A national civil-protection agency is putting out a tender for small five-inch FPV quadcopters, to train fire and rescue pilots and to film exercises. We'd deliver them built, with motors, camera, video link and control boards. The pilots add propellers, battery and strap. Reckon on 2,000 a year. Trainees crash these things every week, so a broken arm has to be changed in the field with hand tools and no soldering. The agency also wants few kinds of spares.

Each motor turns a 127 mm propeller with a 5 mm bore and gives 15 N at full thrust, at 30,000 rpm on a 22.2 V pack. Full thrust comes in bursts of a second or so; the rest is cruising. The craft carries 0.35 kg on top, battery and action camera together. Without those and the propellers it should weigh under 450 g and fit a case compartment of 270 x 250 x 95 mm with its antenna on. The pilot's camera must tilt from level to 40 degrees up, and see at least 110 degrees across with no propeller in the picture. They fly outdoors in dry weather, off grass and dusty ground.

Some things are fixed because the agency already stocks them: control boards on a 30.5 mm square with M3 screws, a video unit of 30.5 x 32.5 x 14.5 mm with M2 threads on a 25.5 mm square, cameras 20 or 21 mm wide with M2 side screws, XT60 battery plugs, and spare motors held by four M3 screws on a 16 mm circle. We're a mid-sized maker of light mechanics and electronics: moulding, machining, printing, sheet work, routing, casting through partners, board assembly and finishing, plus the usual suppliers of fasteners, bearings and motor parts.

**Design reasoning**

**What the flying asks of the frame**

Four motors at 15 N give 60 N. Craft and payload weigh about 0.70 kg, so full thrust loads every kilogram with 60 / 0.70 = 86 N. The payload then presses on the top with 0.35 x 86 = 30 N. The hardest steady load on the structure is 15 N at the end of an arm. Crashes have no rated figure, so I make the parts that break easy to change.

**Keeping propellers out of the picture**

A square layout is the obvious start. With a 242 mm diagonal its sides are 171 mm, and from the lens the front propellers leave only about 88 degrees clear. That fails.

I spread the motors to 200 mm across and 136 mm fore and aft, on the same diagonal. The front axes lie at x = ±100, y = -46. With the camera in its rearmost place and tilted 45 degrees, the lens is at about y = -67. The propeller's centre is then 102 mm away, and its edge starts 63 degrees off straight ahead, so 126 degrees are clear. Front and rear propellers pass each other with 136 - 127 = 9 mm between them.

**Arms that come off singly**

One plate with all four arms would be stiff and simple, but one broken arm would scrap it and mean stripping the electronics. I use four separate arms, 5.5 mm thick, between a 2.5 mm lower and a 2 mm upper plate. Each has two M3 bolts, put in from below into press nuts. The roots meet on a small cross-shaped key, which keeps them square.

To change an arm, the pilot cuts the tape, takes off the wire cover, undoes four motor screws and two arm bolts, slackens the other arm bolts and draws the arm out. The motor stays on its leads. An arm turned over fits the other side, so two kinds serve four corners.

The rear arm is the longer, clamped about 101 mm from the motor's axis. Its stress is highest 92 mm out, where it is 12.4 mm wide: 15 x 92 / (12.4 x 5.5² / 6) = 22 MPa.

**Which laminate**

Plates, arms and key are routed from phenolic laminate. It insulates, and it doesn't shadow the antennas. A cotton-cloth grade bears about 100 MPa in bending, against 22 MPa at full thrust; fatigue at the bolt holes has still to be worked out. Carbon-epoxy is about seven times as stiff, but it conducts and blocks radio.

The price is flex. With a modulus near 8 GPa and a mean width of 11.6 mm, the rear arm bends 15 x 101³ / (3 x 8000 x 161) = 4 mm at full thrust. With a 35 g motor on its end it swings at about 50 Hz, which may disturb the flight controller. I therefore insulate the video unit and its screws from the plate, and put the receiver's antenna behind the plates, so that the same outlines can be cut from carbon-epoxy if flight tests demand it.

**A 20 mm bay, set by the plug**

The XT60 plug stands on edge in a moulded nylon cradle: 2.2 mm of bar, 2 mm of floor and 15.6 mm of plug make 19.8 mm. The cradle passes push and pull on the plug into two standoffs. The board stack's screws end 2 mm below the top plate. Their countersunk heads lie flush under the upper plate, so that the arms lie flat against it.

The battery rests on a 2 mm EPDM pad. Button heads on the top plate would stand 1.65 mm high, only 0.35 mm below the battery. In a crash the rubber can give by that much, and steel dented into a lithium pack can set it alight. The top plate's screws are therefore countersunk flush, at the cost of one more kind of screw, and the plate is wide enough to leave at least 1 mm outside their heads.

**Motors**

A propeller of this size needs an ideal 333 W for 15 N. At 60 % rotor efficiency that is 555 W, or 0.18 N m at 30,000 rpm. The motor gives 0.2 N m at its peak and 0.08 N m lasting. At 1,750 rpm a volt it makes 5.5 mN m an ampere, so full thrust takes about 33 A from a 45 A channel.

Wound stators, magnets and bearings are bought. Base and bell are turned and milled from 7075-T6. The flux ring is mild steel with 14 broached grooves, which space the magnets. The shaft is titanium grade 2, turned and ground; its M5 end takes the propeller's 5 mm bore.

Of the bearings, only the outer rings are pressed. The journal slides through the inner rings, so the rotor lifts off by hand once its M2.5 screw is out. An O-ring squeezed from 1 to 0.75 mm preloads the bearings with an estimated 20 N, above the 15 N thrust, so the upper bearing should stay loaded while the ring is new. What heat and set leave of that must be measured.

**Nose, tail and underside**

Two milled 7075-T6 side plates carry the camera in soft TPU inserts. Crush ribs 0.5 mm high centre a 20 mm camera, and a 21 mm one presses them flat. One screw a side is the pivot; the other locks the tilt in an arc.

An upright video antenna would reach 98 mm above the floor, more than the case allows. Leaned back, 41 degrees above the horizontal, it reaches 82 mm. A TPU holder between the plates grips it.

Nylon skids under the motors meet the ground. A nylon bumper guards the nose, and aluminium cones ring the arm bolts' heads, which stand 0.5 mm below them. At 2,000 craft a year, moulds suit the nylon and TPU pieces.

**Wiring**

Three leads run along each arm under a nylon cover. One cover fits all four arms, because both kinds taper alike over its length. The motor rail can reach 28 V in braking, above the video unit's 26.4 V limit, so the flight controller feeds that unit 12 V from its own converter.

**Order of assembly**

Nuts, stack screws and short standoffs go into the upper plate first, then key, arms, lower plate, cones and bolts. Motors are built and balanced on the bench, then screwed on with their skids. Speed controller, plug and capacitor are soldered on the bench and go in with the cradle. Then come motor leads, covers, flight controller, video unit, receiver, camera cage, bumper, antennas, top plate and pad.

**Check against the brief**

- Case, 270 x 250 x 95 mm: met, at about 235 x 218 x 82 mm.
- Mass under 450 g: estimated at 350 g; to be weighed.
- Payload of 0.35 kg: thrust is 8.7 times the loaded weight; handling to be tested.
- 15 N at 30,000 rpm: 0.18 of 0.2 N m by calculation; to be tested. If the rotor's efficiency is below 53 %, a stronger motor is needed.
- 110 degrees clear of propellers: met, 126 at the worst setting. The camera's own field isn't specified yet; it must be at least 110. With the camera rearmost and fully tilted, the tips of the top plate may show in the upper corners.
- Tilt of 0 to 40 degrees: met, 0 to 45. Its grip in a crash is to be tested.
- Arm change without soldering: met. A new motor does need soldering.
- Few spares: met where pieces repeat; arms, covers, skids and camera plates have no left and right versions.
- Stocked boards, cameras, video unit, plug and motor pattern: met for the fixings. A stocked flight controller also needs a 12 V output for the video unit, and must be set to the current limit given below.
- 2,000 a year: processes suit it; not costed.
- Dry, dusty ground: motors and boards are open, so grit and wet grass remain a risk. The boards need a protective coating, which isn't in the model yet, and the motors a run in dust.

The weakest point is arm stiffness, which must be proved in flight before delivery. Four motors at full thrust draw at least 4 x 555 / 22.2 = 100 A through a 60 A plug, so that is for bursts only. A trainee who held full throttle for longer could overheat the plug and the motors, so the flight controller is set to cut the four motors back to 30 A in all after a second or so, their draw at the lasting 0.08 N m and 20,000 rpm (4 x 168 / 22.2); what that costs in a long climb has to be flown. There is no fuse, because a blown one would drop the craft; whether the agency takes the fire risk of a short is still to be asked. The arm bolts' heads clear a flat floor by only 2 mm, so the cones must become more than 0.5 mm deeper to guard them from stones. The stack screws can't be reached until the lower plate and the arms are off.

design.py (build123d, millimetres) builds the pieces and their assembly, and ends with product, the parts list, where each made piece names the folder of its shop programs. Its other words: bodies: what moves as one, the first standing still; joins: how the copies of a body hold; joints: a tree, each at 0 in the pose drawn; holds_by: the pair that keeps a setting, or hand, or load; stops: copies that meet at the end of a range; cables: drawn only; order: each copy with the way it comes from, and how far; show: about six seconds of the product at work; in_place: wound, tied or threaded where it sits; yearly: how many are made in a year; spec: the ratings, loads, sizes and flows of such a product; drives: what moves each axis; tools: tool points with their payload; balances: it walks, flies, swims or balances; tolerances: datums, sizes and fits that matter, by piece. Part 1 of 2:

FILE: design.py
"""Five-inch dead-cat FPV quadcopter frame with its motors, camera, video unit and board stack.

x points to the craft's left, y to the tail, z up; the origin lies under the middle of the board stack.
Outlines are corner lists: (x, y, corner radius).
"""
import math

from build123d import *


# ---------------------------------------------------------------- layers, from the floor up
SKID_H = 8
LOWER_T, ARM_T, UPPER_T, BAY_H, TOP_T, PAD_T = 2.5, 5.5, 2, 20, 2, 2
ARM_Z = SKID_H
LOWER_Z = ARM_Z - LOWER_T
UPPER_Z = ARM_Z + ARM_T
BAY_Z = UPPER_Z + UPPER_T
TOP_Z = BAY_Z + BAY_H
PAD_Z = TOP_Z + TOP_T

# ---------------------------------------------------------------- axes and hole patterns (left side)
MOTOR_X, FRONT_Y, REAR_Y = 100, -46, 90
FRONT_SWEEP, REAR_SWEEP = -21, 41
FRONT_BOLTS = [(7.9, -9.5), (24.6, -17)]
REAR_BOLTS = [(7, 9), (20.7, 20.7)]
SHORT_POSTS = [(14.9, 31.7), (15.9, 79)]
LONG_POST = (12, -28.3)
CAGE_X = 13.2
NOSE_SCREW_Y, CAGE_SCREW_Y, CAGE_TOP_Y = -77.3, -62, -64.6
STACK_PITCH = 30.5  # 30.5 mm board pattern; no spare 20 mm pattern, whose holes would open the seats of the inner press nuts
VIDEO_PITCH, VIDEO_Y = 25.5, 54.3  # 25.5 mm video unit pattern
MOTOR_PCD = 16  # 16 mm motor pattern, M3
M3, M3_PITCH, M3_CLEAR, M2, M2_CLEAR = 3, 0.5, 3.2, 2, 2.2
M3_LOOSE = 3.4  # in nylon, which swells
NUT_HOLE, NUT_D, NUT_H, NUT_SHANK = 4.2, 6.3, 1.5, 0.9  # press nut M3
SINK_D = 6.8  # ISO 10642 M3
DRILL_POINT = 140
DRAFT, SHUT_OFF = 1, 5

# ---------------------------------------------------------------- plates (left halves)
LOWER_NOSE = [(0, -82, 20), (15.8, -80.5, 3.5)]
LOWER_EDGE = [*LOWER_NOSE, (15.8, -58, 20), (15, -53, 20), (15, -36, 20), (28.6, -23, 4), (31.6, -13.5, 4), (15.5, 1, 7), (27, 19, 4), (22, 27.5, 4), (0, 21, 12)]
LOWER_CENTRE_WINDOWS = [[(0, -72.5, 4), (6.8, -67.5, 2.5), (0, -49.5, 1.2)], [(0, -25.5, 3), (5.6, -22, 1.5), (0, -15.5, 2)]]
LOWER_SIDE_WINDOWS = [[(4, -32.5, 1), (9.6, -37, 2.5), (9.6, -53.5, 1), (7.4, -53.5, 1), (4, -45, 4)]]
UPPER_EDGE = [(0, -16, 6), (27.6, -25.5, 4), (31.6, -13.5, 4), (21.7, -6.5, 9), (21.7, 9, 14), (27, 18, 4), (20, 30, 8), (16.7, 40, 20), (16.7, 64, 10), (19.3, 71, 6),
              (19.3, 82.8, 3), (4.5, 82.8, 1.2), (2, 78.5, 2), (0, 78.5, 0)]
UPPER_CENTRE_WINDOWS = [[(0, 26.3, 1.5), (5, 31, 1.5), (0, 33, 3)], [(0, 47.5, 1.5), (8.8, 69, 2), (0, 73.5, 4)]]
UPPER_SIDE_WINDOWS = [[(2.5, 40.5, 1), (12, 50, 1.5), (11, 61.5, 1)]]
UPPER_SLOTS = [((18.4, -3.6), (20.4, -6.2)), ((7, 77.5), (9.5, 76.5))]
TOP_EDGE = [(0, -58, 0), (7.6, -58, 7.5), (9, -69, 2), (17.6, -69, 3), (17.6, -49, 12), (16.4, -43, 12), (16.4, -30, 25), (20, -15, 3), (18.7, -7, 20), (18.7, 6, 25), (22.3, 19.5, 4),
            (19.4, 33, 10), (16.3, 41, 20), (16.3, 65, 8), (19, 70, 3), (19, 74, 3), (20.4, 76, 3), (20.4, 81.8, 2.5), (14.5, 84.6, 3), (10.5, 83, 3), (4, 73.7, 1.5), (0, 73.7, 0)]
DIAMOND_WINDOW = [(0, 19, 2), (5.2, 27, 3), (1.8, 41.7, 1.8), (0, 41.7, 0)]
NOSE_WINDOW = [(0, -50.3, 0), (8.6, -50.3, 2), (0, -33, 2)]
TOP_SIDE_WINDOWS = [[(4.2, 61.5, 3), (9.3, 69, 1.5), (9.3, 36.5, 1.2), (4.2, 48, 6)],
                    [(4.2, 13, 5), (11.3, 23.8, 2), (15.3, 16.5, 2), (12.5, 7, 15), (12, -8.5, 1), (4.2, 1.5, 4)],
                    [(4.2, -5.8, 1), (11.5, -19, 1.5), (4.2, -24.6, 1)]]
TOP_SLOTS = [((9.9, 77.2), (8.5, 75))]
SLOT_W = 2
PAD_EDGE = [(0, -32.8, 3), (11, -24.4, 4), (16.8, -24, 1.5), (19.4, -15.5, 4), (18.3, -7, 20), (18.3, 6, 25), (21.9, 19.5, 4), (17, 28.2, 2), (9, 28.2, 2.5), (9, 34.2, 2.5), (15.7, 39, 6),
            (15.7, 69, 4), (11, 70.1, 2), (8.6, 72.5, 2.5), (4.6, 72.5, 2.5), (0, 69.1, 3)]

# ---------------------------------------------------------------- arms (u outward from the motor's axis, v across)
ARM_HEAD = [(17.6, 4.3, 3), (7, 10.9, 2.5), (0, 9, 6), (-7, 11.2, 2)]
ARM_NECK = (-18, 4.4, 20)
FRONT_SHANK = [(-71, 5.6, 30), (-81, 8.4, 4)]
REAR_SHANK = [(-92, 6.1, 40), (-106, 8.4, 4)]
RELIEF_D = 6.5
KEY_W, KEY_PLAY, KEY_R = 3, 0.05, 2
KEY_FRONT, KEY_REAR, KEY_SIDE = -15, 13, 7.5
ROOT = KEY_W / 2 + KEY_PLAY
FRONT_ROOT = [(8.5, -ROOT, 2), (ROOT, -ROOT, 2.5), (ROOT, -17.3, 1.5)]  # in the frame's x and y
REAR_ROOT = [(ROOT, 15, 2), (ROOT, ROOT, 2.5), (11.2, ROOT, 2)]

SKID_HEEL = (-15, 4.6, 3)
SKID_SOLE = [(-16.5, 6, 0), (-9, SKID_H + 0.66, 14), (3.5, 5, 12), (11, 4.3, 10), (18.5, 1.6, 0)]  # u, depth, radius
SKID_FLANK = [(11.6, 0.9), (5.6, 3.9), (1.9, 8.6)]  # v, depth: three points of the hollow flank
SKID_SEAT, SKID_BORE = 1.2, 6.2
SKID_POCKET = [(-13.4, 4.4), (-2, 4.4), (9, 2.6), (14, 1.5)]  # u, depth of the coring
SKID_POCKET_W, SKID_RELIEF_D, SKID_RELIEF_H = 3, 6, 2.4
SKID_CROSS_POCKETS = [(-11.6, 10.5), (0, 12.5), (11.6, 9)]  # u and length

COVER_IN, COVER_OUT = -68, -12
COVER_WALL, COVER_PLAY, COVER_SKIRT = 0.8, 0.1, 4.7
TUNNEL_FOOT, TUNNEL_TOP, TUNNEL_H_IN, TUNNEL_H_OUT = 8.6, 7.2, 3, 5
TAPE_IN, TAPE_W, TAPE_T = -55, 19, 0.4

# ---------------------------------------------------------------- nose
BUMPER_EDGE = [(0, -84.2, 20), (16.8, -82, 5), (16.8, -73.5, 1.5), (9, -71.5, 3), (0, -74, 8)]
BUMPER_FLANGE, BUMPER_H, BUMPER_PLAY = 1.5, 5.2, 0.1
BUMPER_CHAMFER, BUMPER_LIP_END = 2, -75.5
CAGE_T, CAGE_WEB, RAIL_H = 5, 3, 5.2
CAGE_FRONT = NOSE_SCREW_Y - CAGE_T / 2
CAGE_EDGE = [(CAGE_FRONT, ARM_Z, 0), (-59, ARM_Z, 0), (-49, 25, 8), (-49, TOP_Z, 0), (-67.4, TOP_Z, 0), (-73, 29.5, 15), (CAGE_FRONT, 20, 5)]  # y, z
CAGE_TAP, CAGE_DRILL = 4.8, 5.6
WINDOW_Y, WINDOW_Z, WINDOW_L, WINDOW_H, WINDOW_LEAN = -65, 21.3, 18.4, 13, 30
WINDOW_SHARP_R, WINDOW_BLUNT_R = 3, 6.5
INSERT_LIP, INSERT_GRIP = 0.8, 0.1
INSERT_RIB_W = 0.8
CAMERA_STEP = 2  # between the camera's four places fore and aft
PIVOT_Y, PIVOT_Z, LOCK_R = WINDOW_Y - CAMERA_STEP / 2, 19, 6
UPPER_PIVOT = (PIVOT_Y - CAMERA_STEP, 22.9)
TILT, TILT_MAX = 30, 45
CAMERA_W, CAMERA_H, CAMERA_FRONT, CAMERA_BACK, CAMERA_R = 20, 19, 3, 9.5, 3  # 20 mm camera class
CAMERA_WIDEST = 21  # the mount also takes the 21 mm camera class
HOOD_W, HOOD_H, HOOD_FRONT, HOOD_SWEEP = 19.8, 17.4, 10.5, 1.7
PETAL_W, PETAL_TOP = 10, 10.2
LENS_D, LENS_RECESS_D, LENS_SEAT, LENS_RIM = 12, 15, 7.8, 1

# ---------------------------------------------------------------- posts, cones, tail
POST_AF, POST_CHAMFER, POST_TAP, POST_DRILL = 5, 0.2, 6, 7.5
CONE_D, CONE_TIP_D, CONE_H, CONE_BORE, CONE_FLOOR, CONE_RIM = 9, 6.4, 3, 5.7, 0.5, 0.4
RIVET_D, RIVET_TIP_D, RIVET_H, RIVET_BORE, RIVET_FLOOR = 6, 5, 1.7, 4.1, 0.6
RIVET_HOLE, RIVET_SLEEVE_D, RIVET_SLEEVE_H = 3.7, 3.6, 1.9
FILM_W, FILM_L, FILM_T, FILM_R = 32, 34, 0.25, 2
VIDEO_W, VIDEO_L, VIDEO_H = 30.5, 32.5, 14.5
HOLDER_EDGE = [(0, 73.5, 0), (11, 73.5, 4), (19.8, 75.2, 2.5), (19.8, 81.8, 2.5), (3.8, 88.6, 1), (0, 88.6, 0)]
HOLDER_SCOOP, SCOOP_DEPTH = [(0, 74.7, 0), (9, 74.7, 0.8), (9, 77.6, 0.8), (0, 81.3, 0)], 2
HOLDER_T, TUBE_D, TUBE_FROM, TUBE_TO, MOUTH_SLANT, SLIT_W, SLIT_FROM = 4, 6.4, -6, 25.2, 30, 1, 1.5
TUBE_BORE, MOUTH_BORE, BAND_BORE, BAND_TO = 3.8, 4.2, 3.6, 0.5  # only the band, the bore's lowest 5 mm, grips the stem
EYE_D, EYE_BORE, EYE_L = 7.4, 5.5, 10  # round, so that they stretch over the standoffs however these stand
LEG_Y, LEG_T, LEG_HEAD_W, LEG_FOOT_W = 81, 4, 26, 16
ANTENNA_Y, ANTENNA_Z, ANTENNA_RISE = 81.5, 34.7, 41
STEM_D, STEM_FROM, CAP_FROM, CAP_D, CAP_L = 3.7, -5, 45, 16.6, 18
CAP_NECK, CAP_LID, CAP_DOME, CAP_SEAM = [(2.6, -5.4), (3.2, -3.6), (5.6, -1.6), (5.6, -1.1)], 0.9, 1.2, 0.25  # the neck as radius and height
DIPOLE_Y, DIPOLE_Z, DIPOLE_L, DIPOLE_D = 85.5, 24.5, 46, 2
DIPOLE_HUB, DIPOLE_STEM, DIPOLE_GRIP = (7, 4.5), (4, 3), 0.3  # width and height; the holder's leg stretches over the stem

# ---------------------------------------------------------------- motor, 2306 class (z from the top of the arm)
BASE_D, BASE_T, SCALLOP_D, SCALLOP_AT = 21, 3.5, 8, 11.8
STATOR_SEAT_D, STATOR_BORE, TUBE_TOP = 12.4, 11, 12.6
BEARING_BORE, BEARING_D, BEARING_W, INNER_RING_D, OUTER_RING_BORE = 4, 9, 4, 5.6, 6  # 684
BALL_D, BALL_CIRCLE, BALL_PLAY = 1.6, 6.5, 0.02
BEARING_Z = (1.5, TUBE_TOP - BEARING_W)
BEARING_SEAT, SHOULDER_BORE = BEARING_D - 0.01, 7.5  # a light press, the middle of N6
JOURNAL_D = BEARING_BORE - 0.01  # 4 f5: it slides through the inner rings with 2 to 15 microns of play
O_RING_CORD, O_RING_GAP = 1, 0.75  # squeezed by a quarter under the lower inner ring, it takes up the end play and preloads both bearings
STATOR_D, STATOR_H, YOKE_D, TEETH, TOOTH_W, SHOE_W, SHOE_AT = 23, 6, 13, 12, 1.7, 4.6, 10.6
STATOR_Z = TUBE_TOP - STATOR_H
COIL_Z, COIL_TOP, COIL_FROM, COIL_TURN, COIL_TURNS = 4.3, 13.9, 6.7, 0.95, 4
AIR_GAP, MAGNETS, MAGNET_H, MAGNET_W, MAGNET_PLAY = 0.2, 14, 7, 4, 0.06  # a magnet covers three quarters of its pole
BELL_D, BELL_Z, BELL_TOP = 28.5, 6.3, 16.8
BELL_BORE = 27.8  # the skirt is a sleeve, bonded over its whole length to the flux ring, which carries it
RING_BORE, GROOVE_D, RING_PLAY, RING_TOP = 24.5, 25.2, 0.03, 13.4  # 1.3 mm of iron behind a magnet, at under 1.7 T, and 1.6 between two
CEILING_BORE, CEILING_Z = 24, 14.3  # this recess above the magnets takes the balancing putty
SPOKE_TOP, RIM_BORE, HUB_D, HUB_TOP = 16.2, 25.5, 9, 17.3
GRIP_BORE, GRIP_H, GRIP_GAP = 7, 0.3, 1  # the ring of teeth that bites into the propeller's hub
SPOKES, SPOKE_W, VENT_IN, VENT_OUT, VENT_R = 6, 3.5, 5.8, 11.6, 1.1
SHAFT_D, SHAFT_PITCH, SHAFT_TOP, THREAD_FROM = 5, 0.8, 29, 19  # M5 for a 5 mm propeller bore
SHAFT_BORE, SHAFT_BORE_DEPTH = 2.5, 10
SHAFT_Z, COLLAR_D, COLLAR_Z = BEARING_Z[0] - O_RING_GAP, 6.8, 13.2
SHAFT_SCREW, SHAFT_SCREW_PITCH, SHAFT_TAP, SHAFT_DRILL = 2.5, 0.45, 5, 6.5
SHIM_D, SHIM_T = 6, 0.5
GLUE_GAP, PRESS, LEAD_IN = 0.04, 0.025, 0.3

# ---------------------------------------------------------------- board stack and supply
BOARD_T, BOARD_HOLE, BOARD_R = 1.6, 4, 3
GROMMET_D, GROMMET_SHORT, GROMMET_LONG = 5.8, 1.5, 2.5
GROMMET_H = GROMMET_SHORT + BOARD_T + GROMMET_LONG
THIN_NUT_H = 1.5
GROMMET_Z = BAY_Z + THIN_NUT_H
ESC_W, ESC_L, ESC_Z = 42, 36, GROMMET_Z + GROMMET_SHORT
FC_W, FC_Z = 38.5, GROMMET_Z + GROMMET_H + GROMMET_LONG
ESC_SOCKET, VIDEO_SOCKET, RECEIVER_SOCKET = (0, -15.8), (-5, 14.5), (5.5, 14.5)  # JST SH, on the flight controller
PHASE_X, PHASE_YS, PHASE_D = 19, (2.2, 6, 9.8), 1.7
SUPPLY_XS, SUPPLY_Y, SUPPLY_D = (3.5, 9.5), 16, 3.4
PLUG_L, PLUG_W, PLUG_H, PLUG_PITCH = 16, 8.2, 15.6, 7.2  # XT60
PLUG_GRIP_AT, PLUG_GRIP_L, PLUG_GRIP_DEPTH = -4, 4, 0.6  # the finger recess in each of its narrow sides
CRADLE_X, CRADLE_Y = SHORT_POSTS[0]
CRADLE_WALL, CRADLE_PLAY, CRADLE_DRAFT, CRADLE_SETBACK = 1.1, 0.1, 0.6, 0.5
CRADLE_BAR_T, CRADLE_FLOOR_T, CRADLE_KERB_H, CRADLE_SILL_H, CRADLE_SLOT = 2.2, 2, 3.8, 1.8, 5
CRADLE_EYE_D, CRADLE_BORE, CRADLE_FLOAT, CRADLE_WINDOW = 8.6, 5.9, 0.6, 4  # round bores over the standoffs' corners, the left one a slot
CRADLE_Z = BAY_Z + CRADLE_BAR_T
CRADLE_FLOOR = CRADLE_Z + CRADLE_FLOOR_T
PLUG_AT = (-4.5, CRADLE_Y - CRADLE_BORE / 2 - CRADLE_PLAY - PLUG_W / 2, CRADLE_FLOOR + PLUG_H / 2)
CAPACITOR_D, CAPACITOR_L, CAPACITOR_PITCH, CAPACITOR_LEAD_D, TROUGH_FLOOR = 10, 12.5, 5, 0.8, 1.2
CAPACITOR_AT = (3.3, CRADLE_Y, BAY_Z + TROUGH_FLOOR + CAPACITOR_D / 2)
RECEIVER_Y, RECEIVER_W, RECEIVER_H, RECEIVER_JACK, JACK_H = -31, 11, 2.6, (-3, 3), 1.25

UP = (Align.CENTER, Align.CENTER, Align.MIN)
DOWN = (Align.CENTER, Align.CENTER, Align.MAX)
FLIP = Rot(180, 0, 0)


# ================================================================ sketch helpers
def tan(degrees):
    return math.tan(math.radians(degrees))


def polar(radius, degrees):
    return radius * math.cos(math.radians(degrees)), radius * math.sin(math.radians(degrees))


def both_sides(points):
    """Each point, and its twin across the centre line."""
    return [(side * x, y) for x, y in points for side in (1, -1)]


def square(pitch, y=0):
    return both_sides([(pitch / 2, y - pitch / 2), (pitch / 2, y + pitch / 2)])


def other_side(corners):
    return [(-x, y, r) for x, y, r in reversed(corners)]


def whole(half):
    """A half outline that starts and ends on the centre line, completed."""
    return [c for c in half if c[0] or c[2]] + other_side([c for c in half if c[0]])


def across(corners):
    """The corners on the other side of an arm's axis, in running order."""
    return [(u, -v, r) for u, v, r in reversed(corners)]


def outline(corners):
    """A face through the corners, each rounded by its own radius."""
    points = [Vector(x, y) for x, y, _ in corners]
    edges, ends = [], []
    for k, (point, (_, _, radius)) in enumerate(zip(points, corners)):
        back, ahead = (points[k - 1] - point).normalized(), (points[(k + 1) % len(points)] - point).normalized()
        half = math.acos(back.dot(ahead)) / 2
        run = radius / math.tan(half)
        ends.append((point + back * run, point + ahead * run))
        if radius:
            edges.append(Edge.make_three_point_arc(ends[-1][0], point + (back + ahead).normalized() * (radius / math.sin(half) - radius), ends[-1][1]))
    for k in range(len(points)):
        start, end = ends[k - 1][1], ends[k][0]
        assert (end - start).dot(points[k] - points[k - 1]) > 0, f"the radii at {corners[k - 1]} and {corners[k]} overlap"
        edges.append(Edge.make_line(start, end))
    face = Face(Wire(edges))
    return face if face.normal_at().Z > 0 else -face


def windows(centre=(), sides=(), slots=()):
    """A plate's windows: those on the centre line, those in pairs, and pairs of slots for cable ties."""
    with BuildSketch() as sketch:
        for half in centre:
            add(outline(whole(half)))
        for corners in sides:
            add([outline(corners), outline(other_side(corners))])
        for (x0, y0), (x1, y1) in slots:
            for side in (1, -1):
                SlotCenterPoint((side * (x0 + x1) / 2, (y0 + y1) / 2), (side * x1, y1), SLOT_W)
    return sketch.sketch


def section(points):
    """Half the section of a round piece, as (radius, z), to revolve about z."""
    return Plane.XZ * Face(Wire.make_polygon(points))


def blind_hole(drill, depth, thread=0, thread_depth=0):
    """The room of a drilled, and perhaps tapped, hole from z = 0 down."""
    tapped = [(thread / 2, 0), (thread / 2, -thread_depth), (drill / 2, -thread_depth)] if thread else [(drill / 2, 0)]
    return Solid.revolve(section([(0, 0), *tapped, (drill / 2, -depth), (0, -depth - drill / 2 / tan(DRILL_POINT / 2))]), 360, Axis.Z)


def station(side, y, sweep):
    """A motor's place on the underside of its arm, x pointing outward along the arm."""
    return Pos(side * MOTOR_X, y, ARM_Z) * Rot(0, 0, sweep if side > 0 else 180 - sweep)


def on_arm(corners, y, sweep):
    """Corners in the frame's x and y, as the left arm has them."""
    local = [Vector(c[0] - MOTOR_X, c[1] - y).rotate(Axis.Z, -sweep) for c in corners]
    return [(p.X, p.Y, *c[2:]) for p, c in zip(local, corners)]


def arm_half_width(u):
    """Half the arm's width between its shank and its head, corner radii aside."""
    (u0, v0, _), (u1, v1, _) = ARM_NECK, FRONT_SHANK[0] if u < ARM_NECK[0] else ARM_HEAD[-1]
    return v0 + (v1 - v0) * (u - u0) / (u1 - u0)


MOTOR_HOLES = [polar(MOTOR_PCD / 2, 45 + 90 * k) for k in range(4)]
ARM_BOLTS = both_sides(FRONT_BOLTS + REAR_BOLTS)
STACK_HOLES = square(STACK_PITCH)
VIDEO_HOLES = square(VIDEO_PITCH, VIDEO_Y)
NOSE_HOLES = both_sides([(CAGE_X, NOSE_SCREW_Y)])
LOWER_HOLES = both_sides([(CAGE_X, CAGE_SCREW_Y), LONG_POST])
TOP_HOLES = both_sides([(CAGE_X, CAGE_TOP_Y), LONG_POST, *SHORT_POSTS])


def make_lower_plate():
    with BuildPart() as plate:
        extrude(outline(whole(LOWER_EDGE)), LOWER_T)
        extrude(windows(LOWER_CENTRE_WINDOWS, LOWER_SIDE_WINDOWS), LOWER_T, mode=Mode.SUBTRACT)
        with Locations(ARM_BOLTS + NOSE_HOLES + LOWER_HOLES):
            Hole(M3_CLEAR / 2)
    return plate.part


def make_upper_plate():
    with BuildPart() as plate:
        extrude(outline(whole(UPPER_EDGE)), UPPER_T)
        extrude(windows(UPPER_CENTRE_WINDOWS, UPPER_SIDE_WINDOWS, UPPER_SLOTS), UPPER_T, mode=Mode.SUBTRACT)
        with Locations(ARM_BOLTS):
            Hole(NUT_HOLE / 2)
        with Locations(both_sides(SHORT_POSTS)):
            Hole(M3_CLEAR / 2)
        with Locations(VIDEO_HOLES):
            Hole(RIVET_HOLE / 2)
        with Locations([Pos(x, y) * FLIP for x, y in STACK_HOLES]):
            CounterSinkHole(M3_CLEAR / 2, SINK_D / 2, counter_sink_angle=90)
    return plate.part


def make_top_plate():
    with BuildPart() as plate:
        extrude(outline(whole(TOP_EDGE)), TOP_T)
        extrude(windows([DIAMOND_WINDOW, NOSE_WINDOW], TOP_SIDE_WINDOWS, TOP_SLOTS), TOP_T, mode=Mode.SUBTRACT)
        with Locations([(x, y, TOP_T) for x, y in TOP_HOLES]):
            CounterSinkHole(M3_CLEAR / 2, SINK_D / 2, counter_sink_angle=90)
    return plate.part


def arm(shank, root, bolts, y, sweep):
    """The left arm; turned over, it is the right one."""
    side = [*ARM_HEAD, ARM_NECK, *shank]
    with BuildPart() as part:
        extrude(outline(side + on_arm(root, y, sweep) + across(side)), ARM_T)
        with Locations(MOTOR_HOLES + on_arm(bolts, y, sweep)):
            Hole(M3_CLEAR / 2)
        Hole(RELIEF_D / 2)
    return part.part


def make_front_arm():
    return arm(FRONT_SHANK, FRONT_ROOT, FRONT_BOLTS, FRONT_Y, FRONT_SWEEP)


def make_rear_arm():
    return arm(REAR_SHANK, REAR_ROOT, REAR_BOLTS, REAR_Y, REAR_SWEEP)


def make_arm_key():
    w, tip = KEY_W / 2, 1
    half = [(0, KEY_FRONT, 0), (w, KEY_FRONT, tip), (w, -w, KEY_R), (KEY_SIDE, -w, tip), (KEY_SIDE, w, tip), (w, w, KEY_R), (w, KEY_REAR, tip), (0, KEY_REAR, 0)]
    with BuildPart() as key:
        extrude(outline(whole(half)), ARM_T)
    return key.part


# ================================================================ plastics
def skid_body():
    """The skid before its coring: it hangs below z = 0."""
    side = [*ARM_HEAD, SKID_HEEL]
    (heel, *_), (toe, *_) = SKID_SOLE[0], SKID_SOLE[-1]
    sole = [(heel, 1, 0), *[(u, -depth, r) for u, depth, r in SKID_SOLE], (toe, 1, 0)]
    with BuildPart() as skid:
        extrude(-outline(side + across(side)), SKID_H + 1, taper=DRAFT)
        extrude(Plane.XZ * outline(sole), BELL_D / 2, both=True, mode=Mode.INTERSECT)
        for hand in (1, -1):
            rim, middle, ridge = [(hand * v, -depth) for v, depth in SKID_FLANK]
            with BuildSketch(Plane.YZ):
                with BuildLine():
                    ThreePointArc(rim, middle, ridge)
                    Polyline(ridge, (rim[0], ridge[1]), rim)
                make_face()
            extrude(amount=toe + 1, both=True, mode=Mode.SUBTRACT)
        with Locations([(x, y, -SKID_SEAT) for x, y in MOTOR_HOLES]):
            Cone(SKID_BORE / 2 + SKID_H * tan(DRAFT), SKID_BORE / 2, SKID_H, align=DOWN, mode=Mode.SUBTRACT)
        with Locations(MOTOR_HOLES):
            Hole(M3_LOOSE / 2)
    return skid.part


def skid_coring():
    (start, _), (end, _) = SKID_POCKET[0], SKID_POCKET[-1]
    with BuildPart() as room:
        with BuildSketch():
            with Locations(((start + end) / 2, 0)):
                SlotOverall(end - start, SKID_POCKET_W)
        extrude(amount=-SKID_H, taper=2 * DRAFT)
        extrude(Plane.XZ * outline([(start, 0, 0), *[(u, -depth, 0) for u, depth in SKID_POCKET], (end, 0, 0)]), SKID_POCKET_W, both=True, mode=Mode.INTERSECT)
        Cone(SKID_RELIEF_D / 2 - SKID_RELIEF_H * tan(2 * DRAFT), SKID_RELIEF_D / 2, SKID_RELIEF_H, align=DOWN)
        with BuildSketch():
            for u, length in SKID_CROSS_POCKETS:
                with Locations((u, 0)):
                    SlotOverall(length, SKID_POCKET_W, rotation=90)
        extrude(amount=-SKID_RELIEF_H + 0.4, taper=2 * DRAFT)
    return room.part


def make_skid():
    with BuildPart() as skid:
        add(skid_body())
        add(skid_coring(), mode=Mode.SUBTRACT)
    return skid.part


def tunnel_height(u):
    return TUNNEL_H_IN + (TUNNEL_H_OUT - TUNNEL_H_IN) * (u - COVER_IN) / (COVER_OUT - COVER_IN)


def cover_form(inset):
    """The wire cover's outside (inset 0) or the room under it (inset one wall); z = 0 is the top of the arm."""
    start, end = COVER_IN - 1 - inset, COVER_OUT + 1 + inset
    grow = COVER_PLAY + COVER_WALL - inset + COVER_SKIRT * tan(DRAFT)
    neck_u, neck_v, neck_r = ARM_NECK
    side = [(end, arm_half_width(end) + 1.2 * grow, 0), (neck_u - 0.3 * grow, neck_v + grow, neck_r - grow), (start, arm_half_width(start) + grow, 0)]
    with BuildPart() as form:
        extrude(Pos(0, 0, -COVER_SKIRT) * outline(side + across(side)), COVER_SKIRT + COVER_WALL - inset, taper=DRAFT)
        for u in (start + 0.5, end - 0.5):
            foot, top, high = TUNNEL_FOOT / 2 - inset, TUNNEL_TOP / 2 - inset, tunnel_height(u) - inset
            with BuildSketch(Plane.YZ.offset(u)):
                add(outline([(foot, -0.5, 0), (top, high, 1.2 - inset), (-top, high, 1.2 - inset), (-foot, -0.5, 0)]))
        loft(ruled=True)
    return form.part


def cover_body():
    """The wire cover before it is hollowed, with its ends sloped for the mould."""
    lean = (COVER_SKIRT + TUNNEL_H_OUT + 1) * tan(SHUT_OFF)
    ends = [(COVER_IN - 0.4, -COVER_SKIRT, 0), (COVER_OUT + 0.4, -COVER_SKIRT, 0), (COVER_OUT + 0.4 - lean, TUNNEL_H_OUT + 1, 0), (COVER_IN - 0.4 + lean, TUNNEL_H_OUT + 1, 0)]
    with BuildPart() as cover:
        add(cover_form(0))
        extrude(Plane.XZ * outline(ends), BELL_D / 2, both=True, mode=Mode.INTERSECT)
    return cover.part


def make_wire_cover():
    with BuildPart() as cover:
        add(cover_body())
        add(cover_form(COVER_WALL), mode=Mode.SUBTRACT)
    return cover.part


def make_tape_band():
    """Cloth tape wound round arm and cover; z = 0 is the top of the arm."""
    with BuildPart() as band:
        for grow, mode in ((TAPE_T, Mode.ADD), (0, Mode.SUBTRACT)):
            for u in (TAPE_IN, TAPE_IN + TAPE_W):
                wide = arm_half_width(u) + COVER_PLAY + COVER_WALL + COVER_SKIRT * tan(DRAFT) + grow
                half = [(0, -ARM_T - grow, 0), (wide, -ARM_T - grow, 0.6 + grow), (wide, COVER_WALL + 0.2 + grow / 2, 0.4 + grow), (TUNNEL_TOP / 2 + grow / 2, tunnel_height(u) + grow, 1 + grow),
                        (0, tunnel_height(u) + grow, 0)]
                with BuildSketch(Plane.YZ.offset(u)):
                    add(outline(whole(half)))
            loft(ruled=True, mode=mode)
    return band.part


def bumper_body():
    """The bumper before the room for the plate is taken out; z = 0 is the underside of the lower plate."""
    (_, tip_y, tip_r), (corner_x, corner_y, _) = BUMPER_EDGE[:2]
    top, low = BUMPER_H - BUMPER_FLANGE, -BUMPER_FLANGE
    bevel = [(0, tip_y + BUMPER_CHAMFER, tip_r - BUMPER_CHAMFER), (2 * corner_x, 2 * corner_y - tip_y + BUMPER_CHAMFER, 0), (2 * corner_x, 0, 0), (0, 0, 0)]
    with BuildPart() as bumper:
        extrude(-(Pos(0, 0, top) * outline(whole(BUMPER_EDGE))), BUMPER_H, taper=2 * DRAFT)
        extrude(Pos(0, 0, low) * outline(whole(bevel)), BUMPER_H, taper=-45, mode=Mode.INTERSECT)
        with Locations(NOSE_HOLES):
            Cylinder(M3_LOOSE / 2, BUMPER_FLANGE, align=DOWN, mode=Mode.SUBTRACT)
    return bumper.part


def bumper_room():
    top = BUMPER_H - BUMPER_FLANGE
    (_, tip_y, tip_r), (corner_x, corner_y, corner_r) = LOWER_NOSE
    nose = [(0, tip_y - BUMPER_PLAY, tip_r), (corner_x + BUMPER_PLAY, corner_y - BUMPER_PLAY, corner_r), (corner_x + BUMPER_PLAY, CAGE_SCREW_Y, 0), (0, CAGE_SCREW_Y, 0)]
    with BuildPart() as room:
        extrude(outline(whole(nose)), top, taper=-DRAFT)
        extrude(Plane.YZ * outline([(BUMPER_LIP_END, 0, 0), (CAGE_SCREW_Y, 0, 0), (CAGE_SCREW_Y, top, 0), (BUMPER_LIP_END - 2, top, 0)]), 2 * corner_x, both=True)
    return room.part


def make_bumper():
    with BuildPart() as bumper:
        add(bumper_body())
        add(bumper_room(), mode=Mode.SUBTRACT)
    return bumper.part


def make_battery_pad():
    with BuildPart() as pad:
        extrude(outline(whole(PAD_EDGE)), PAD_T)
        extrude(windows([DIAMOND_WINDOW], TOP_SIDE_WINDOWS), PAD_T, mode=Mode.SUBTRACT)
    return pad.part


def make_insulating_film():
    with BuildPart() as film:
        with BuildSketch():
            RectangleRounded(FILM_W, FILM_L, FILM_R)
            with Locations(square(VIDEO_PITCH)):
                Circle(M3 / 2, mode=Mode.SUBTRACT)
        extrude(amount=FILM_T)
    return film.part


ANTENNA_PLANE = Plane((0, ANTENNA_Y, ANTENNA_Z), x_dir=(1, 0, 0), z_dir=(0, *polar(1, ANTENNA_RISE)))


def tube_axis_z(y):
    return ANTENNA_Z + (y - ANTENNA_Y) * tan(ANTENNA_RISE)


def gusset_back():
    """The foot and the head (y, z) of the sloping face behind the web that carries the tube."""
    foot = HOLDER_EDGE[-1][1]
    head = foot + (tube_axis_z(foot) - TOP_Z) * tan(SHUT_OFF)
    return (foot, TOP_Z), (head, tube_axis_z(head))


MOUTH_PLANE = Plane(ANTENNA_PLANE.offset(TUBE_TO).origin, x_dir=(1, 0, 0), z_dir=(0, *polar(1, ANTENNA_RISE + MOUTH_SLANT)))
REAR_POSTS = both_sides(SHORT_POSTS[1:])
HOLDER_AT = Pos(ANTENNA_PLANE.origin)


def holder_scoop():
    with BuildPart() as scoop:
        extrude(-(Pos(0, 0, TOP_Z) * outline(whole(HOLDER_SCOOP))), SCOOP_DEPTH, taper=SHUT_OFF)
    return scoop.part


def holder_body():
    """The holder before its bore and the window for the receiver's antenna. Its leg stands on the upper plate, so that the two plates shut it in."""
    under = TOP_Z - HOLDER_T
    with BuildPart() as tube:
        with Locations(ANTENNA_PLANE.offset(TUBE_FROM)):
            Cylinder(TUBE_D / 2, TUBE_TO - TUBE_FROM + TUBE_D, align=UP)
        split(bisect_by=Plane.XY.offset(TOP_Z - SCOOP_DEPTH - 0.2))
        split(bisect_by=MOUTH_PLANE, keep=Keep.BOTTOM)
    with BuildPart() as holder:
        extrude(-(Pos(0, 0, TOP_Z) * outline(whole(HOLDER_EDGE))), HOLDER_T, taper=DRAFT)
        add(holder_scoop(), mode=Mode.SUBTRACT)
        add(tube.part)
        foot, head = gusset_back()
        web = [(ANTENNA_Y + (TOP_Z - ANTENNA_Z) / tan(ANTENNA_RISE), TOP_Z, 0), (*foot, 0), (*head, 0)]
        extrude(Plane.YZ * outline(web), TUBE_D / 2 - 0.02, both=True)
        with Locations(ANTENNA_PLANE.offset(SLIT_FROM)):
            Box(SLIT_W, TUBE_D, TUBE_TO, align=(Align.CENTER, Align.MAX, Align.MIN), mode=Mode.SUBTRACT)
        with Locations([(x, y, under) for x, y in REAR_POSTS]):
            Cone(EYE_D / 2 - (EYE_L - HOLDER_T) * tan(DRAFT), EYE_D / 2, EYE_L - HOLDER_T, align=DOWN)
        for z, width in ((under, LEG_HEAD_W), (BAY_Z, LEG_FOOT_W)):
            with BuildSketch(Plane.XY.offset(z)):
                with Locations((0, LEG_Y)):
                    RectangleRounded(width, LEG_T - 2 * (under - z) * tan(DRAFT), 1)
        loft()
        with Locations([(x, y, TOP_Z) for x, y in REAR_POSTS]):
            Cylinder(EYE_BORE / 2, EYE_L, align=DOWN, mode=Mode.SUBTRACT)
    return holder.part


def tube_bore():
    start, end = TUBE_FROM - TUBE_D / 3, TUBE_TO + TUBE_D
    bore = [(0, start), (BAND_BORE / 2, start), (BAND_BORE / 2, BAND_TO), (TUBE_BORE / 2, BAND_TO + 1), (MOUTH_BORE / 2, end), (0, end)]
    return ANTENNA_PLANE * Solid.revolve(section(bore), 360, Axis.Z)


def dipole_window(length=2 * LEG_T):
    with BuildPart() as window:
        with BuildSketch(Plane.XZ.offset(LEG_T - LEG_Y)):
            with Locations((0, DIPOLE_Z)):
                RectangleRounded(*[size - DIPOLE_GRIP for size in DIPOLE_STEM], 0.5)
        extrude(amount=-length)
    return window.part


def make_antenna_holder():
    """Tail guard and antenna tube in one; its origin lies on the tube's axis."""
    body, hollows = holder_body(), [tube_bore(), dipole_window()]
    with BuildPart() as holder:
        with Locations(HOLDER_AT.inverse()):
            add(body)
            add(hollows, mode=Mode.SUBTRACT)
    return holder.part


CRADLE_MOUTH, CRADLE_END = PLUG_AT[0] - PLUG_L + CRADLE_SETBACK, PLUG_AT[0] + CRADLE_PLAY + CRADLE_WALL
CRADLE_ROOM = PLUG_W + 2 * CRADLE_PLAY
CRADLE_H = CRADLE_FLOOR_T + PLUG_H


def cradle_body():
    """The cradle before it is hollowed: a bar that lies on the upper plate between the middle standoffs, and on it a box and a sleeve that reach the top plate."""
    with BuildPart() as cradle:
        with BuildSketch(Plane.XY.offset(CRADLE_Z)):
            with Locations((CRADLE_FLOAT / 4, CRADLE_Y)):
                SlotCenterToCenter(2 * CRADLE_X + CRADLE_FLOAT / 2, CRADLE_EYE_D)
        extrude(amount=-CRADLE_BAR_T, taper=DRAFT)
        with BuildSketch(Plane.XY.offset(CRADLE_Z)):
            with Locations(((CRADLE_MOUTH + CRADLE_END) / 2, PLUG_AT[1])):
                RectangleRounded(CRADLE_END - CRADLE_MOUTH, CRADLE_ROOM + 2 * CRADLE_WALL, CRADLE_WALL / 2)
        extrude(amount=CRADLE_H, taper=CRADLE_DRAFT)
        with Locations((-CRADLE_X, CRADLE_Y, CRADLE_Z)):
            Cone(CRADLE_EYE_D / 2 - 0.1, CRADLE_EYE_D / 2 - 0.1 - CRADLE_H * tan(CRADLE_DRAFT), CRADLE_H, align=UP)
    return cradle.part


def make_plug_cradle():
    """Takes the push and pull on the battery plug into both middle standoffs, and carries the capacitor.
    The end wall takes the push and a key in the plug's finger recess the pull; nothing stands before the plug's mouth."""
    x, y, _ = PLUG_AT
    with BuildPart() as cradle:
        add(cradle_body())
        with BuildSketch(Plane.XY.offset(CRADLE_FLOOR)):
            with Locations((x + CRADLE_PLAY, y)):
                Rectangle(PLUG_L + CRADLE_WALL, CRADLE_ROOM, align=(Align.MAX, Align.CENTER))
            with Locations((-CRADLE_X, y)):
                Rectangle(CRADLE_WINDOW, CRADLE_Y - y, align=(Align.CENTER, Align.MIN))
        extrude(amount=CRADLE_H, taper=-CRADLE_DRAFT, mode=Mode.SUBTRACT)
        for height, width in ((CRADLE_SILL_H, CRADLE_SLOT), (CRADLE_KERB_H, 2 * CRADLE_ROOM)):  # the way for the leads; the front stays below the flight controller
            with BuildSketch(Plane.XY.offset(CRADLE_FLOOR + height)):
                with Locations((x, y + CRADLE_SLOT / 2)):
                    Rectangle(2 * PLUG_L + CRADLE_WALL, width, align=(Align.CENTER, Align.MAX))
            extrude(amount=CRADLE_H, taper=-CRADLE_DRAFT, mode=Mode.SUBTRACT)
        with Locations((x + PLUG_GRIP_AT, y, CRADLE_FLOOR)):
            Box(PLUG_GRIP_L - 2 * CRADLE_PLAY, CRADLE_ROOM + CRADLE_WALL, PLUG_GRIP_DEPTH - CRADLE_PLAY / 2, align=UP)
        with BuildSketch(Plane.XY.offset(BAY_Z)):
            with Locations((-CRADLE_X, CRADLE_Y)):
                Circle(CRADLE_BORE / 2)
            with Locations((CRADLE_X, CRADLE_Y)):
                SlotCenterToCenter(CRADLE_FLOAT, CRADLE_BORE)
        extrude(amount=BAY_H, taper=-CRADLE_DRAFT, mode=Mode.SUBTRACT)
        with Locations(CAPACITOR_AT):
            Cylinder(CAPACITOR_D / 2, CAPACITOR_L + 2 * CRADLE_PLAY, rotation=(0, 90, 0), mode=Mode.SUBTRACT)
    return cradle.part


# ================================================================ camera cage (x and y are the frame's y and z)
def cage_window(grow=0):
    slant, high = WINDOW_H / 2 * tan(WINDOW_LEAN), WINDOW_H / 2 + grow
    long = WINDOW_L / 2 + grow / math.cos(math.radians(WINDOW_LEAN))
    slant *= high / (WINDOW_H / 2)
    corners = [(-long - slant, -high, WINDOW_SHARP_R), (long - slant, -high, WINDOW_BLUNT_R), (long + slant, high, WINDOW_SHARP_R), (-long + slant, high, WINDOW_BLUNT_R)]
    return outline([(WINDOW_Y + y, WINDOW_Z + z, r + grow) for y, z, r in corners])


CAGE_HOLES = [(NOSE_SCREW_Y, ARM_Z, -1), (CAGE_SCREW_Y, ARM_Z, -1), (CAGE_TOP_Y, TOP_Z, 1)]
RAIL_STEP = (CAGE_T - CAGE_WEB) / 2


def make_camera_plate():
    """A web between two rails that carry the threads; the same piece serves left and right."""
    low, high, web, rail = ARM_Z + RAIL_H, TOP_Z - RAIL_H, CAGE_WEB / 2, CAGE_T / 2
    profile = [(0, ARM_Z, 0), (rail, ARM_Z, 0), (rail, low, 0), (web, low + RAIL_STEP, 0), (web, high - RAIL_STEP, 0), (rail, high, 0), (rail, TOP_Z, 0), (0, TOP_Z, 0)]
    with BuildPart() as plate:
        extrude(outline(CAGE_EDGE), rail, both=True)
        extrude(Plane.ZY * outline(whole(profile)), -CAGE_FRONT + 1, both=True, mode=Mode.INTERSECT)
        for side in (1, -1):
            nose = [(CAGE_FRONT, side * web, 0), (CAGE_FRONT + RAIL_STEP, side * rail, 0), (CAGE_FRONT, side * rail, 0)]
            extrude(Plane.XZ * outline(nose), WINDOW_Z, both=True, mode=Mode.SUBTRACT)
        extrude(cage_window(), rail, both=True, mode=Mode.SUBTRACT)
        for y, z, way in CAGE_HOLES:
            with Locations(Plane((y, z, 0), z_dir=(0, way, 0))):
                add(blind_hole(M3 - M3_PITCH, CAGE_DRILL, M3, CAGE_TAP), mode=Mode.SUBTRACT)
    return plate.part


INSERT_FLANGE = CAGE_X - CAGE_WEB / 2 - CAMERA_WIDEST / 2
INSERT_RIB_H = (CAMERA_WIDEST - CAMERA_W) / 2
INSERT_PLUG = INSERT_RIB_H + CAGE_WEB


def insert_openings():
    """Either camera screw may be the pivot, with an arc for the other. Turned half round, the insert gives the two rear places."""
    with BuildSketch() as openings:
        for pivot, level in (((PIVOT_Y, PIVOT_Z), 90), (UPPER_PIVOT, 270)):
            with Locations(pivot):
                Circle(M2_CLEAR / 2)
            SlotArc(Edge.make_circle(LOCK_R, Plane((*pivot, 0)), level - TILT_MAX + 1, level - 1), M2_CLEAR)
    return openings.sketch


def make_left_insert():
    """z = 0 is the back of the flange: the plug fills the window, the flange bears on the camera.
    Four crush ribs hold the flange off the web and centre a 20 mm camera; a 21 mm camera presses them flat."""
    with BuildPart() as insert:
        extrude(cage_window(INSERT_GRIP), INSERT_PLUG)
        extrude(cage_window(INSERT_LIP), -INSERT_FLANGE)
        with BuildSketch():  # the ribs
            with Locations((WINDOW_Y, WINDOW_Z)):
                for way in (1, -1):
                    Rectangle(2 * WINDOW_L, INSERT_RIB_W, rotation=way * WINDOW_LEAN)
            add(cage_window(INSERT_LIP), mode=Mode.INTERSECT)
        extrude(amount=INSERT_RIB_H)
        extrude(insert_openings(), INSERT_PLUG, both=True, mode=Mode.SUBTRACT)
    return insert.part


def make_right_insert():
    with BuildPart() as insert:
        add(make_left_insert())
        mirror(about=Plane.XY, mode=Mode.REPLACE)
    return insert.part


# ================================================================ turned pieces
def standoff(length):
    with BuildPart() as post:
        with BuildSketch():
            RegularPolygon(POST_AF / 2, 6, major_radius=False)
        extrude(amount=length)
        flat, corner = (POST_AF - POST_CHAMFER) / 2, POST_AF / 2 + 0.5
        revolve(section([(0, 0), (flat, 0), (corner, corner - flat), (corner, length - corner + flat), (flat, length), (0, length)]), Axis.Z, mode=Mode.INTERSECT)
        with Locations(Pos(0, 0, length), FLIP):
            add(blind_hole(M3 - M3_PITCH, POST_DRILL, M3, POST_TAP), mode=Mode.SUBTRACT)
    return post.part


def make_short_standoff():
    return standoff(BAY_H)


def make_long_standoff():
    return standoff(TOP_Z - ARM_Z)


def make_cone_washer():
    with BuildPart() as cone:
        revolve(section([(M3_CLEAR / 2, 0), (CONE_D / 2, 0), (CONE_D / 2, CONE_RIM), (CONE_TIP_D / 2, CONE_H), (CONE_BORE / 2, CONE_H), (CONE_BORE / 2, CONE_FLOOR), (M3_CLEAR / 2, CONE_FLOOR)]), Axis.Z)
    return cone.part

def make_cone_rivet():
    with BuildPart() as rivet:
        revolve(section([(M2_CLEAR / 2, -RIVET_SLEEVE_H), (RIVET_SLEEVE_D / 2, -RIVET_SLEEVE_H), (RIVET_SLEEVE_D / 2, 0), (RIVET_D / 2, 0), (RIVET_D / 2, CONE_RIM), (RIVET_TIP_D / 2, RIVET_H),
                         (RIVET_BORE / 2, RIVET_H), (RIVET_BORE / 2, RIVET_FLOOR), (M2_CLEAR / 2, RIVET_FLOOR)]), Axis.Z)
    return rivet.part


# ================================================================ motor
def make_motor_base():
    tube, seat, bore, c = (STATOR_BORE - GLUE_GAP) / 2, BEARING_SEAT / 2, SHOULDER_BORE / 2, LEAD_IN
    lower_end, upper_start = BEARING_Z[0] + BEARING_W, BEARING_Z[1]
    with BuildPart() as base:
        revolve(section([(seat + c, 0), (BASE_D / 2, 0), (BASE_D / 2, BASE_T), (STATOR_SEAT_D / 2, BASE_T), (STATOR_SEAT_D / 2, STATOR_Z), (tube, STATOR_Z), (tube, TUBE_TOP - c), (tube - c, TUBE_TOP),
                         (seat + c, TUBE_TOP), (seat, TUBE_TOP - c), (seat, upper_start), (bore, upper_start), (bore, lower_end), (seat, lower_end), (seat, c)]), Axis.Z)
        with PolarLocations(SCALLOP_AT, 4):
            Cylinder(SCALLOP_D / 2, BASE_T, align=UP, mode=Mode.SUBTRACT)
        with Locations(MOTOR_HOLES):
            Cylinder(M3 / 2, BASE_T, align=UP, mode=Mode.SUBTRACT)
    return base.part


def bell_vents():
    with BuildSketch() as vents:
        Circle(VENT_OUT)
        Circle(VENT_IN, mode=Mode.SUBTRACT)
        with PolarLocations(VENT_OUT / 2, SPOKES):
            Rectangle(VENT_OUT + 2, SPOKE_W, mode=Mode.SUBTRACT)
        fillet(vents.vertices(), VENT_R)
    return vents.sketch


def make_motor_bell():
    rim, hole, grip, c = BELL_D / 2, SHAFT_D / 2, HUB_TOP + GRIP_H, LEAD_IN
    with BuildPart() as bell:
        revolve(section([(BELL_BORE / 2, BELL_Z), (rim, BELL_Z), (rim, BELL_TOP - 0.5), (rim - 0.5, BELL_TOP), (RIM_BORE / 2, BELL_TOP), (RIM_BORE / 2, SPOKE_TOP), (HUB_D / 2, SPOKE_TOP),
                         (HUB_D / 2, grip), (GRIP_BORE / 2, grip), (GRIP_BORE / 2, HUB_TOP), (hole, HUB_TOP), (hole, CEILING_Z + c), (hole + c, CEILING_Z), (CEILING_BORE / 2, CEILING_Z),
                         (CEILING_BORE / 2, RING_TOP), (BELL_BORE / 2, RING_TOP)]), Axis.Z)
        extrude(bell_vents(), HUB_TOP, mode=Mode.SUBTRACT)
        with Locations((0, 0, HUB_TOP)), PolarLocations(HUB_D / 2, SPOKES):
            Box(HUB_D - SHAFT_D, GRIP_GAP, GRIP_H, align=UP, mode=Mode.SUBTRACT)
    return bell.part


def make_flux_ring():
    """Each magnet lies in a groove of its own; the ribs between them space the poles and carry the flux where it is greatest."""
    outer = (BELL_BORE - RING_PLAY) / 2
    with BuildPart() as ring:
        revolve(section([(RING_BORE / 2, BELL_Z), (outer, BELL_Z), (outer, RING_TOP - LEAD_IN), (outer - LEAD_IN, RING_TOP), (RING_BORE / 2, RING_TOP)]), Axis.Z)
        with BuildSketch():
            with PolarLocations(GROOVE_D / 2, MAGNETS):
                Rectangle(GROOVE_D - STATOR_D, MAGNET_W + MAGNET_PLAY)
            Circle(GROOVE_D / 2, mode=Mode.INTERSECT)
        extrude(amount=RING_TOP, mode=Mode.SUBTRACT)
    return ring.part


def make_motor_shaft():
    journal, nose, seat, tip, c = JOURNAL_D / 2, INNER_RING_D / 2, (SHAFT_D + PRESS) / 2, SHAFT_D / 2, LEAD_IN
    with BuildPart() as shaft:
        revolve(section([(0, SHAFT_Z), (journal - c, SHAFT_Z), (journal, SHAFT_Z + c), (journal, TUBE_TOP), (nose, TUBE_TOP), (nose, COLLAR_Z), (COLLAR_D / 2, COLLAR_Z), (COLLAR_D / 2, CEILING_Z),
                         (seat, CEILING_Z), (seat, HUB_TOP), (tip, HUB_TOP + c), (tip, SHAFT_TOP - 0.5), (tip - 0.5, SHAFT_TOP), (0, SHAFT_TOP)]), Axis.Z)
        with Locations((0, 0, SHAFT_TOP)):
            add(blind_hole(SHAFT_BORE, SHAFT_BORE_DEPTH), mode=Mode.SUBTRACT)
        with Locations(Pos(0, 0, SHAFT_Z) * FLIP):
            add(blind_hole(SHAFT_SCREW - SHAFT_SCREW_PITCH, SHAFT_DRILL, SHAFT_SCREW, SHAFT_TAP), mode=Mode.SUBTRACT)
    return shaft.part


def make_stator_core():
    with BuildPart() as core:
        with BuildSketch(Plane.XY.offset(STATOR_Z)):
            Circle(YOKE_D / 2)
            with PolarLocations(STATOR_D / 4, TEETH):
                Rectangle(STATOR_D / 2, TOOTH_W)
            with PolarLocations(SHOE_AT + 1, TEETH):
                Rectangle(2, SHOE_W)
            Circle(STATOR_D / 2, mode=Mode.INTERSECT)
            Circle(STATOR_BORE / 2, mode=Mode.SUBTRACT)
        extrude(amount=STATOR_H)
    return core.part


def make_stator_winding():
    """Twelve coils, each drawn as four bundles of turns, on the ring of their crossing wires"""
    with BuildPart() as coil:
        for k in range(COIL_TURNS):
            start = COIL_FROM + k * COIL_TURN
            wide = 2 * start * tan(180 / TEETH) - 0.2
            with BuildPart():
                with BuildSketch(Plane.YZ.offset(start)):
                    with Locations((0, (COIL_Z + COIL_TOP) / 2)):
                        SlotOverall(COIL_TOP - COIL_Z - 0.2 * (COIL_TURNS - 1 - k), wide, rotation=90)
                turn = extrude(amount=COIL_TURN)
                chamfer([edge for face in turn.faces().filter_by(Axis.X) for edge in face.edges()], 0.3)
        with Locations((0, 0, STATOR_Z)):
            Box(STATOR_D, TOOTH_W, STATOR_H, align=UP, mode=Mode.SUBTRACT)
    with BuildPart() as winding:
        with Locations((0, 0, COIL_Z + 0.7)):
            Cylinder(COIL_FROM + 0.5, 0.8, align=UP)
            Hole(YOKE_D / 2)
        with PolarLocations(0, TEETH):
            add(coil.part)
    return winding.part


def make_magnet():
    with BuildPart() as magnet:
        with BuildSketch(Plane.XY.offset(RING_TOP)):
            Rectangle(GROOVE_D, MAGNET_W, align=(Align.MIN, Align.CENTER))
            Circle((GROOVE_D - GLUE_GAP) / 2, mode=Mode.INTERSECT)
            Circle(STATOR_D / 2 + AIR_GAP, mode=Mode.SUBTRACT)
        extrude(amount=-MAGNET_H)
    return magnet.part


# ================================================================ bought units
def make_camera():
    """Level, looking along -y; the origin is its pivot."""
    front = Plane((0, 0, LOCK_R / 2), x_dir=(1, 0, 0), z_dir=(0, -1, 0))
    with BuildPart() as camera:
        with Locations((0, (CAMERA_BACK - CAMERA_FRONT) / 2, LOCK_R / 2)):
            Box(CAMERA_W, CAMERA_FRONT + CAMERA_BACK, CAMERA_H)
        fillet(camera.edges().filter_by(Axis.X).group_by(Axis.Y)[-1], CAMERA_R)
        chamfer(camera.edges().filter_by(Axis.X).group_by(Axis.Y)[0], 1)
        with BuildSketch(front.offset(CAMERA_FRONT)):
            Ellipse(HOOD_W / 2 - 0.8, HOOD_H / 2 - 0.3)
        with BuildSketch(front.offset(HOOD_FRONT + 0.5)):
            Ellipse(HOOD_W / 2, HOOD_H / 2)
        loft()
        with BuildSketch(front.offset(LENS_SEAT - 1)):
            add(outline(whole([(0, 4, 0), (PETAL_W / 2 + 2, 4, 0), (PETAL_W / 2 - 0.5, PETAL_TOP, 1.5), (0, PETAL_TOP, 0)])))
        extrude(amount=HOOD_FRONT - LENS_SEAT + 1.3)
        plan = [(0, -HOOD_FRONT, 0), (PETAL_W / 2, -HOOD_FRONT, 6), (CAMERA_W / 2 + 1, HOOD_SWEEP - HOOD_FRONT + 0.3, 0), (CAMERA_W / 2 + 1, CAMERA_BACK + 1, 0), (0, CAMERA_BACK + 1, 0)]
        extrude(outline(whole(plan)), CAMERA_H, both=True, mode=Mode.INTERSECT)
        with Locations(front.offset(LENS_SEAT)):
            Cone(LENS_RECESS_D / 2 - 0.3, LENS_RECESS_D / 2 + 0.4, 4, align=UP, mode=Mode.SUBTRACT)
            Cylinder(LENS_D / 2 + 0.6, LENS_RIM, align=UP)
            Cylinder(LENS_D / 2, LENS_RIM, align=UP, mode=Mode.SUBTRACT)
        with Locations([Plane((side * CAMERA_W / 2, 0, z), z_dir=(side, 0, 0)) for side in (1, -1) for z in (0, LOCK_R)]):
            Cylinder(M2 / 2, 4.5, align=DOWN, mode=Mode.SUBTRACT)
    return camera.part


def make_lens():
    with BuildPart() as lens:
        with BuildSketch(Plane.XZ):
            with BuildLine():
                Polyline((0, LENS_RIM + 0.8), (0, 0), (LENS_D / 2, 0), (LENS_D / 2, LENS_RIM - 0.4))
                TangentArc((0, LENS_RIM + 0.8), (LENS_D / 2, LENS_RIM - 0.4), tangent=(1, 0))
            make_face()
        revolve(axis=Axis.Z)
    return lens.part


def make_video_unit():
    with BuildPart() as unit:
        with BuildSketch():
            RectangleRounded(VIDEO_W, VIDEO_L, 2)
        extrude(amount=VIDEO_H)
        chamfer(unit.edges().group_by(Axis.Z)[-1], 0.8)
        with Locations(square(VIDEO_PITCH)):
            Cylinder(M2 / 2, 4.5, align=UP, mode=Mode.SUBTRACT)
        with Locations([(side * VIDEO_W / 2, 0, z) for side in (1, -1) for z in (8, 10.5)]):
            Box(1.2, 22, 1, mode=Mode.SUBTRACT)  # cooling grooves
        with Locations((VIDEO_W / 2, 0, 3.5)):
            Box(10, 8.4, 2.7, mode=Mode.SUBTRACT)  # USB-C socket
    return unit.part


def make_antenna():
    end, rim = CAP_FROM + CAP_L, CAP_D / 2 - 0.3
    seam = end - CAP_LID
    with BuildPart() as antenna:
        with BuildSketch(Plane.XZ):
            with BuildLine():
                Polyline((0, seam + CAP_DOME + 0.3), (0, STEM_FROM), (STEM_D / 2 - LEAD_IN, STEM_FROM), (STEM_D / 2, STEM_FROM + LEAD_IN), (STEM_D / 2, CAP_FROM + CAP_NECK[0][1]),
                         *[(r, CAP_FROM + z) for r, z in CAP_NECK], (CAP_D / 2, CAP_FROM), (rim, seam - CAP_SEAM), (rim - CAP_SEAM, seam - CAP_SEAM), (rim - CAP_SEAM, seam), (rim, seam), (rim, seam + 0.3))
                TangentArc((0, seam + CAP_DOME + 0.3), (rim, seam + 0.3), tangent=(1, 0))
            make_face()
        revolve(axis=Axis.Z)
        fillet([e for e in antenna.edges().filter_by(GeomType.CIRCLE) if abs(e.radius - CAP_D / 2) < 0.01], 1)
        with BuildSketch(Plane.XZ.offset(CAP_D / 2 - 0.9)):
            with Locations((0, end)):
                SlotOverall(14, 2, rotation=90)
        extrude(amount=2, mode=Mode.SUBTRACT)
    return antenna.part


def make_receiver_antenna():
    """A T dipole along x, with the stem of its lead toward -y."""
    hub_l = 2 * (DIPOLE_Y - LEG_Y - LEG_T / 2)
    with BuildPart() as dipole:
        Cylinder(DIPOLE_D / 2, DIPOLE_L, rotation=(0, 90, 0))
        Box(DIPOLE_HUB[0], hub_l, DIPOLE_HUB[1])
        fillet(dipole.edges().filter_by(GeomType.LINE).filter_by(Axis.Y), 1)
        with BuildSketch(Plane.XZ):
            RectangleRounded(*DIPOLE_STEM, 0.5)
        extrude(amount=hub_l / 2 + LEG_T + 1)
    return dipole.part


def board(width, length):
    with BuildPart() as part:
        with BuildSketch():
            RectangleRounded(width, length, BOARD_R)
            with Locations(STACK_HOLES):
                Circle(BOARD_HOLE / 2, mode=Mode.SUBTRACT)
        extrude(amount=BOARD_T)
    return part.part


def make_flight_controller():
    return board(FC_W, FC_W)


def make_speed_controller():
    with BuildPart() as esc:
        add(board(ESC_W, ESC_L))
        with Locations([(side * x, way * y, BOARD_T) for side in (1, -1) for way in (1, -1) for x in (10.5, 14.5) for y in PHASE_YS]):
            Box(3.3, 3.3, 1, align=UP)  # power transistors
        with Locations(square(8)):
            Box(5, 5, 0.9, align=DOWN)  # controllers
        with Locations((0, -ESC_L / 2 + 2.5, BOARD_T)):
            Box(10, 4.2, 2.9, align=UP)  # socket of the eight-way lead
    return esc.part


def make_grommet():
    r, waist = GROMMET_D / 2, BOARD_HOLE / 2
    with BuildPart() as grommet:
        revolve(section([(M3 / 2, 0), (r, 0), (r, GROMMET_SHORT), (waist, GROMMET_SHORT), (waist, GROMMET_SHORT + BOARD_T), (r, GROMMET_SHORT + BOARD_T), (r, GROMMET_H), (M3 / 2, GROMMET_H)]), Axis.Z)
    return grommet.part


def make_plug():
    """XT60 on its edge, its mouth toward -x."""
    w, h = PLUG_W / 2, PLUG_H / 2
    with BuildPart() as plug:
        for inset, start, mode in ((0, 0, Mode.ADD), (0.8, PLUG_L / 2, Mode.SUBTRACT)):
            half = [(0, -h + inset, 0), (w - inset, -h + inset, 0.3), (w - inset, h - 2.6 - inset / 2, 0.3), (1.5 - inset / 2, h - inset, 0.3), (0, h - inset, 0)]
            extrude(Plane.YZ.offset(-start) * outline(whole(half)), start - PLUG_L, mode=mode)
        with Locations([Plane.YZ.offset(-PLUG_L + 1).location * Pos(0, way * PLUG_PITCH / 2) for way in (1, -1)]):
            Cylinder(1.75, PLUG_L / 2, align=UP)
        with Locations([(PLUG_GRIP_AT, 0, way * h) for way in (1, -1)]):
            Box(PLUG_GRIP_L, PLUG_W, 2 * PLUG_GRIP_DEPTH, mode=Mode.SUBTRACT)
    return plug.part
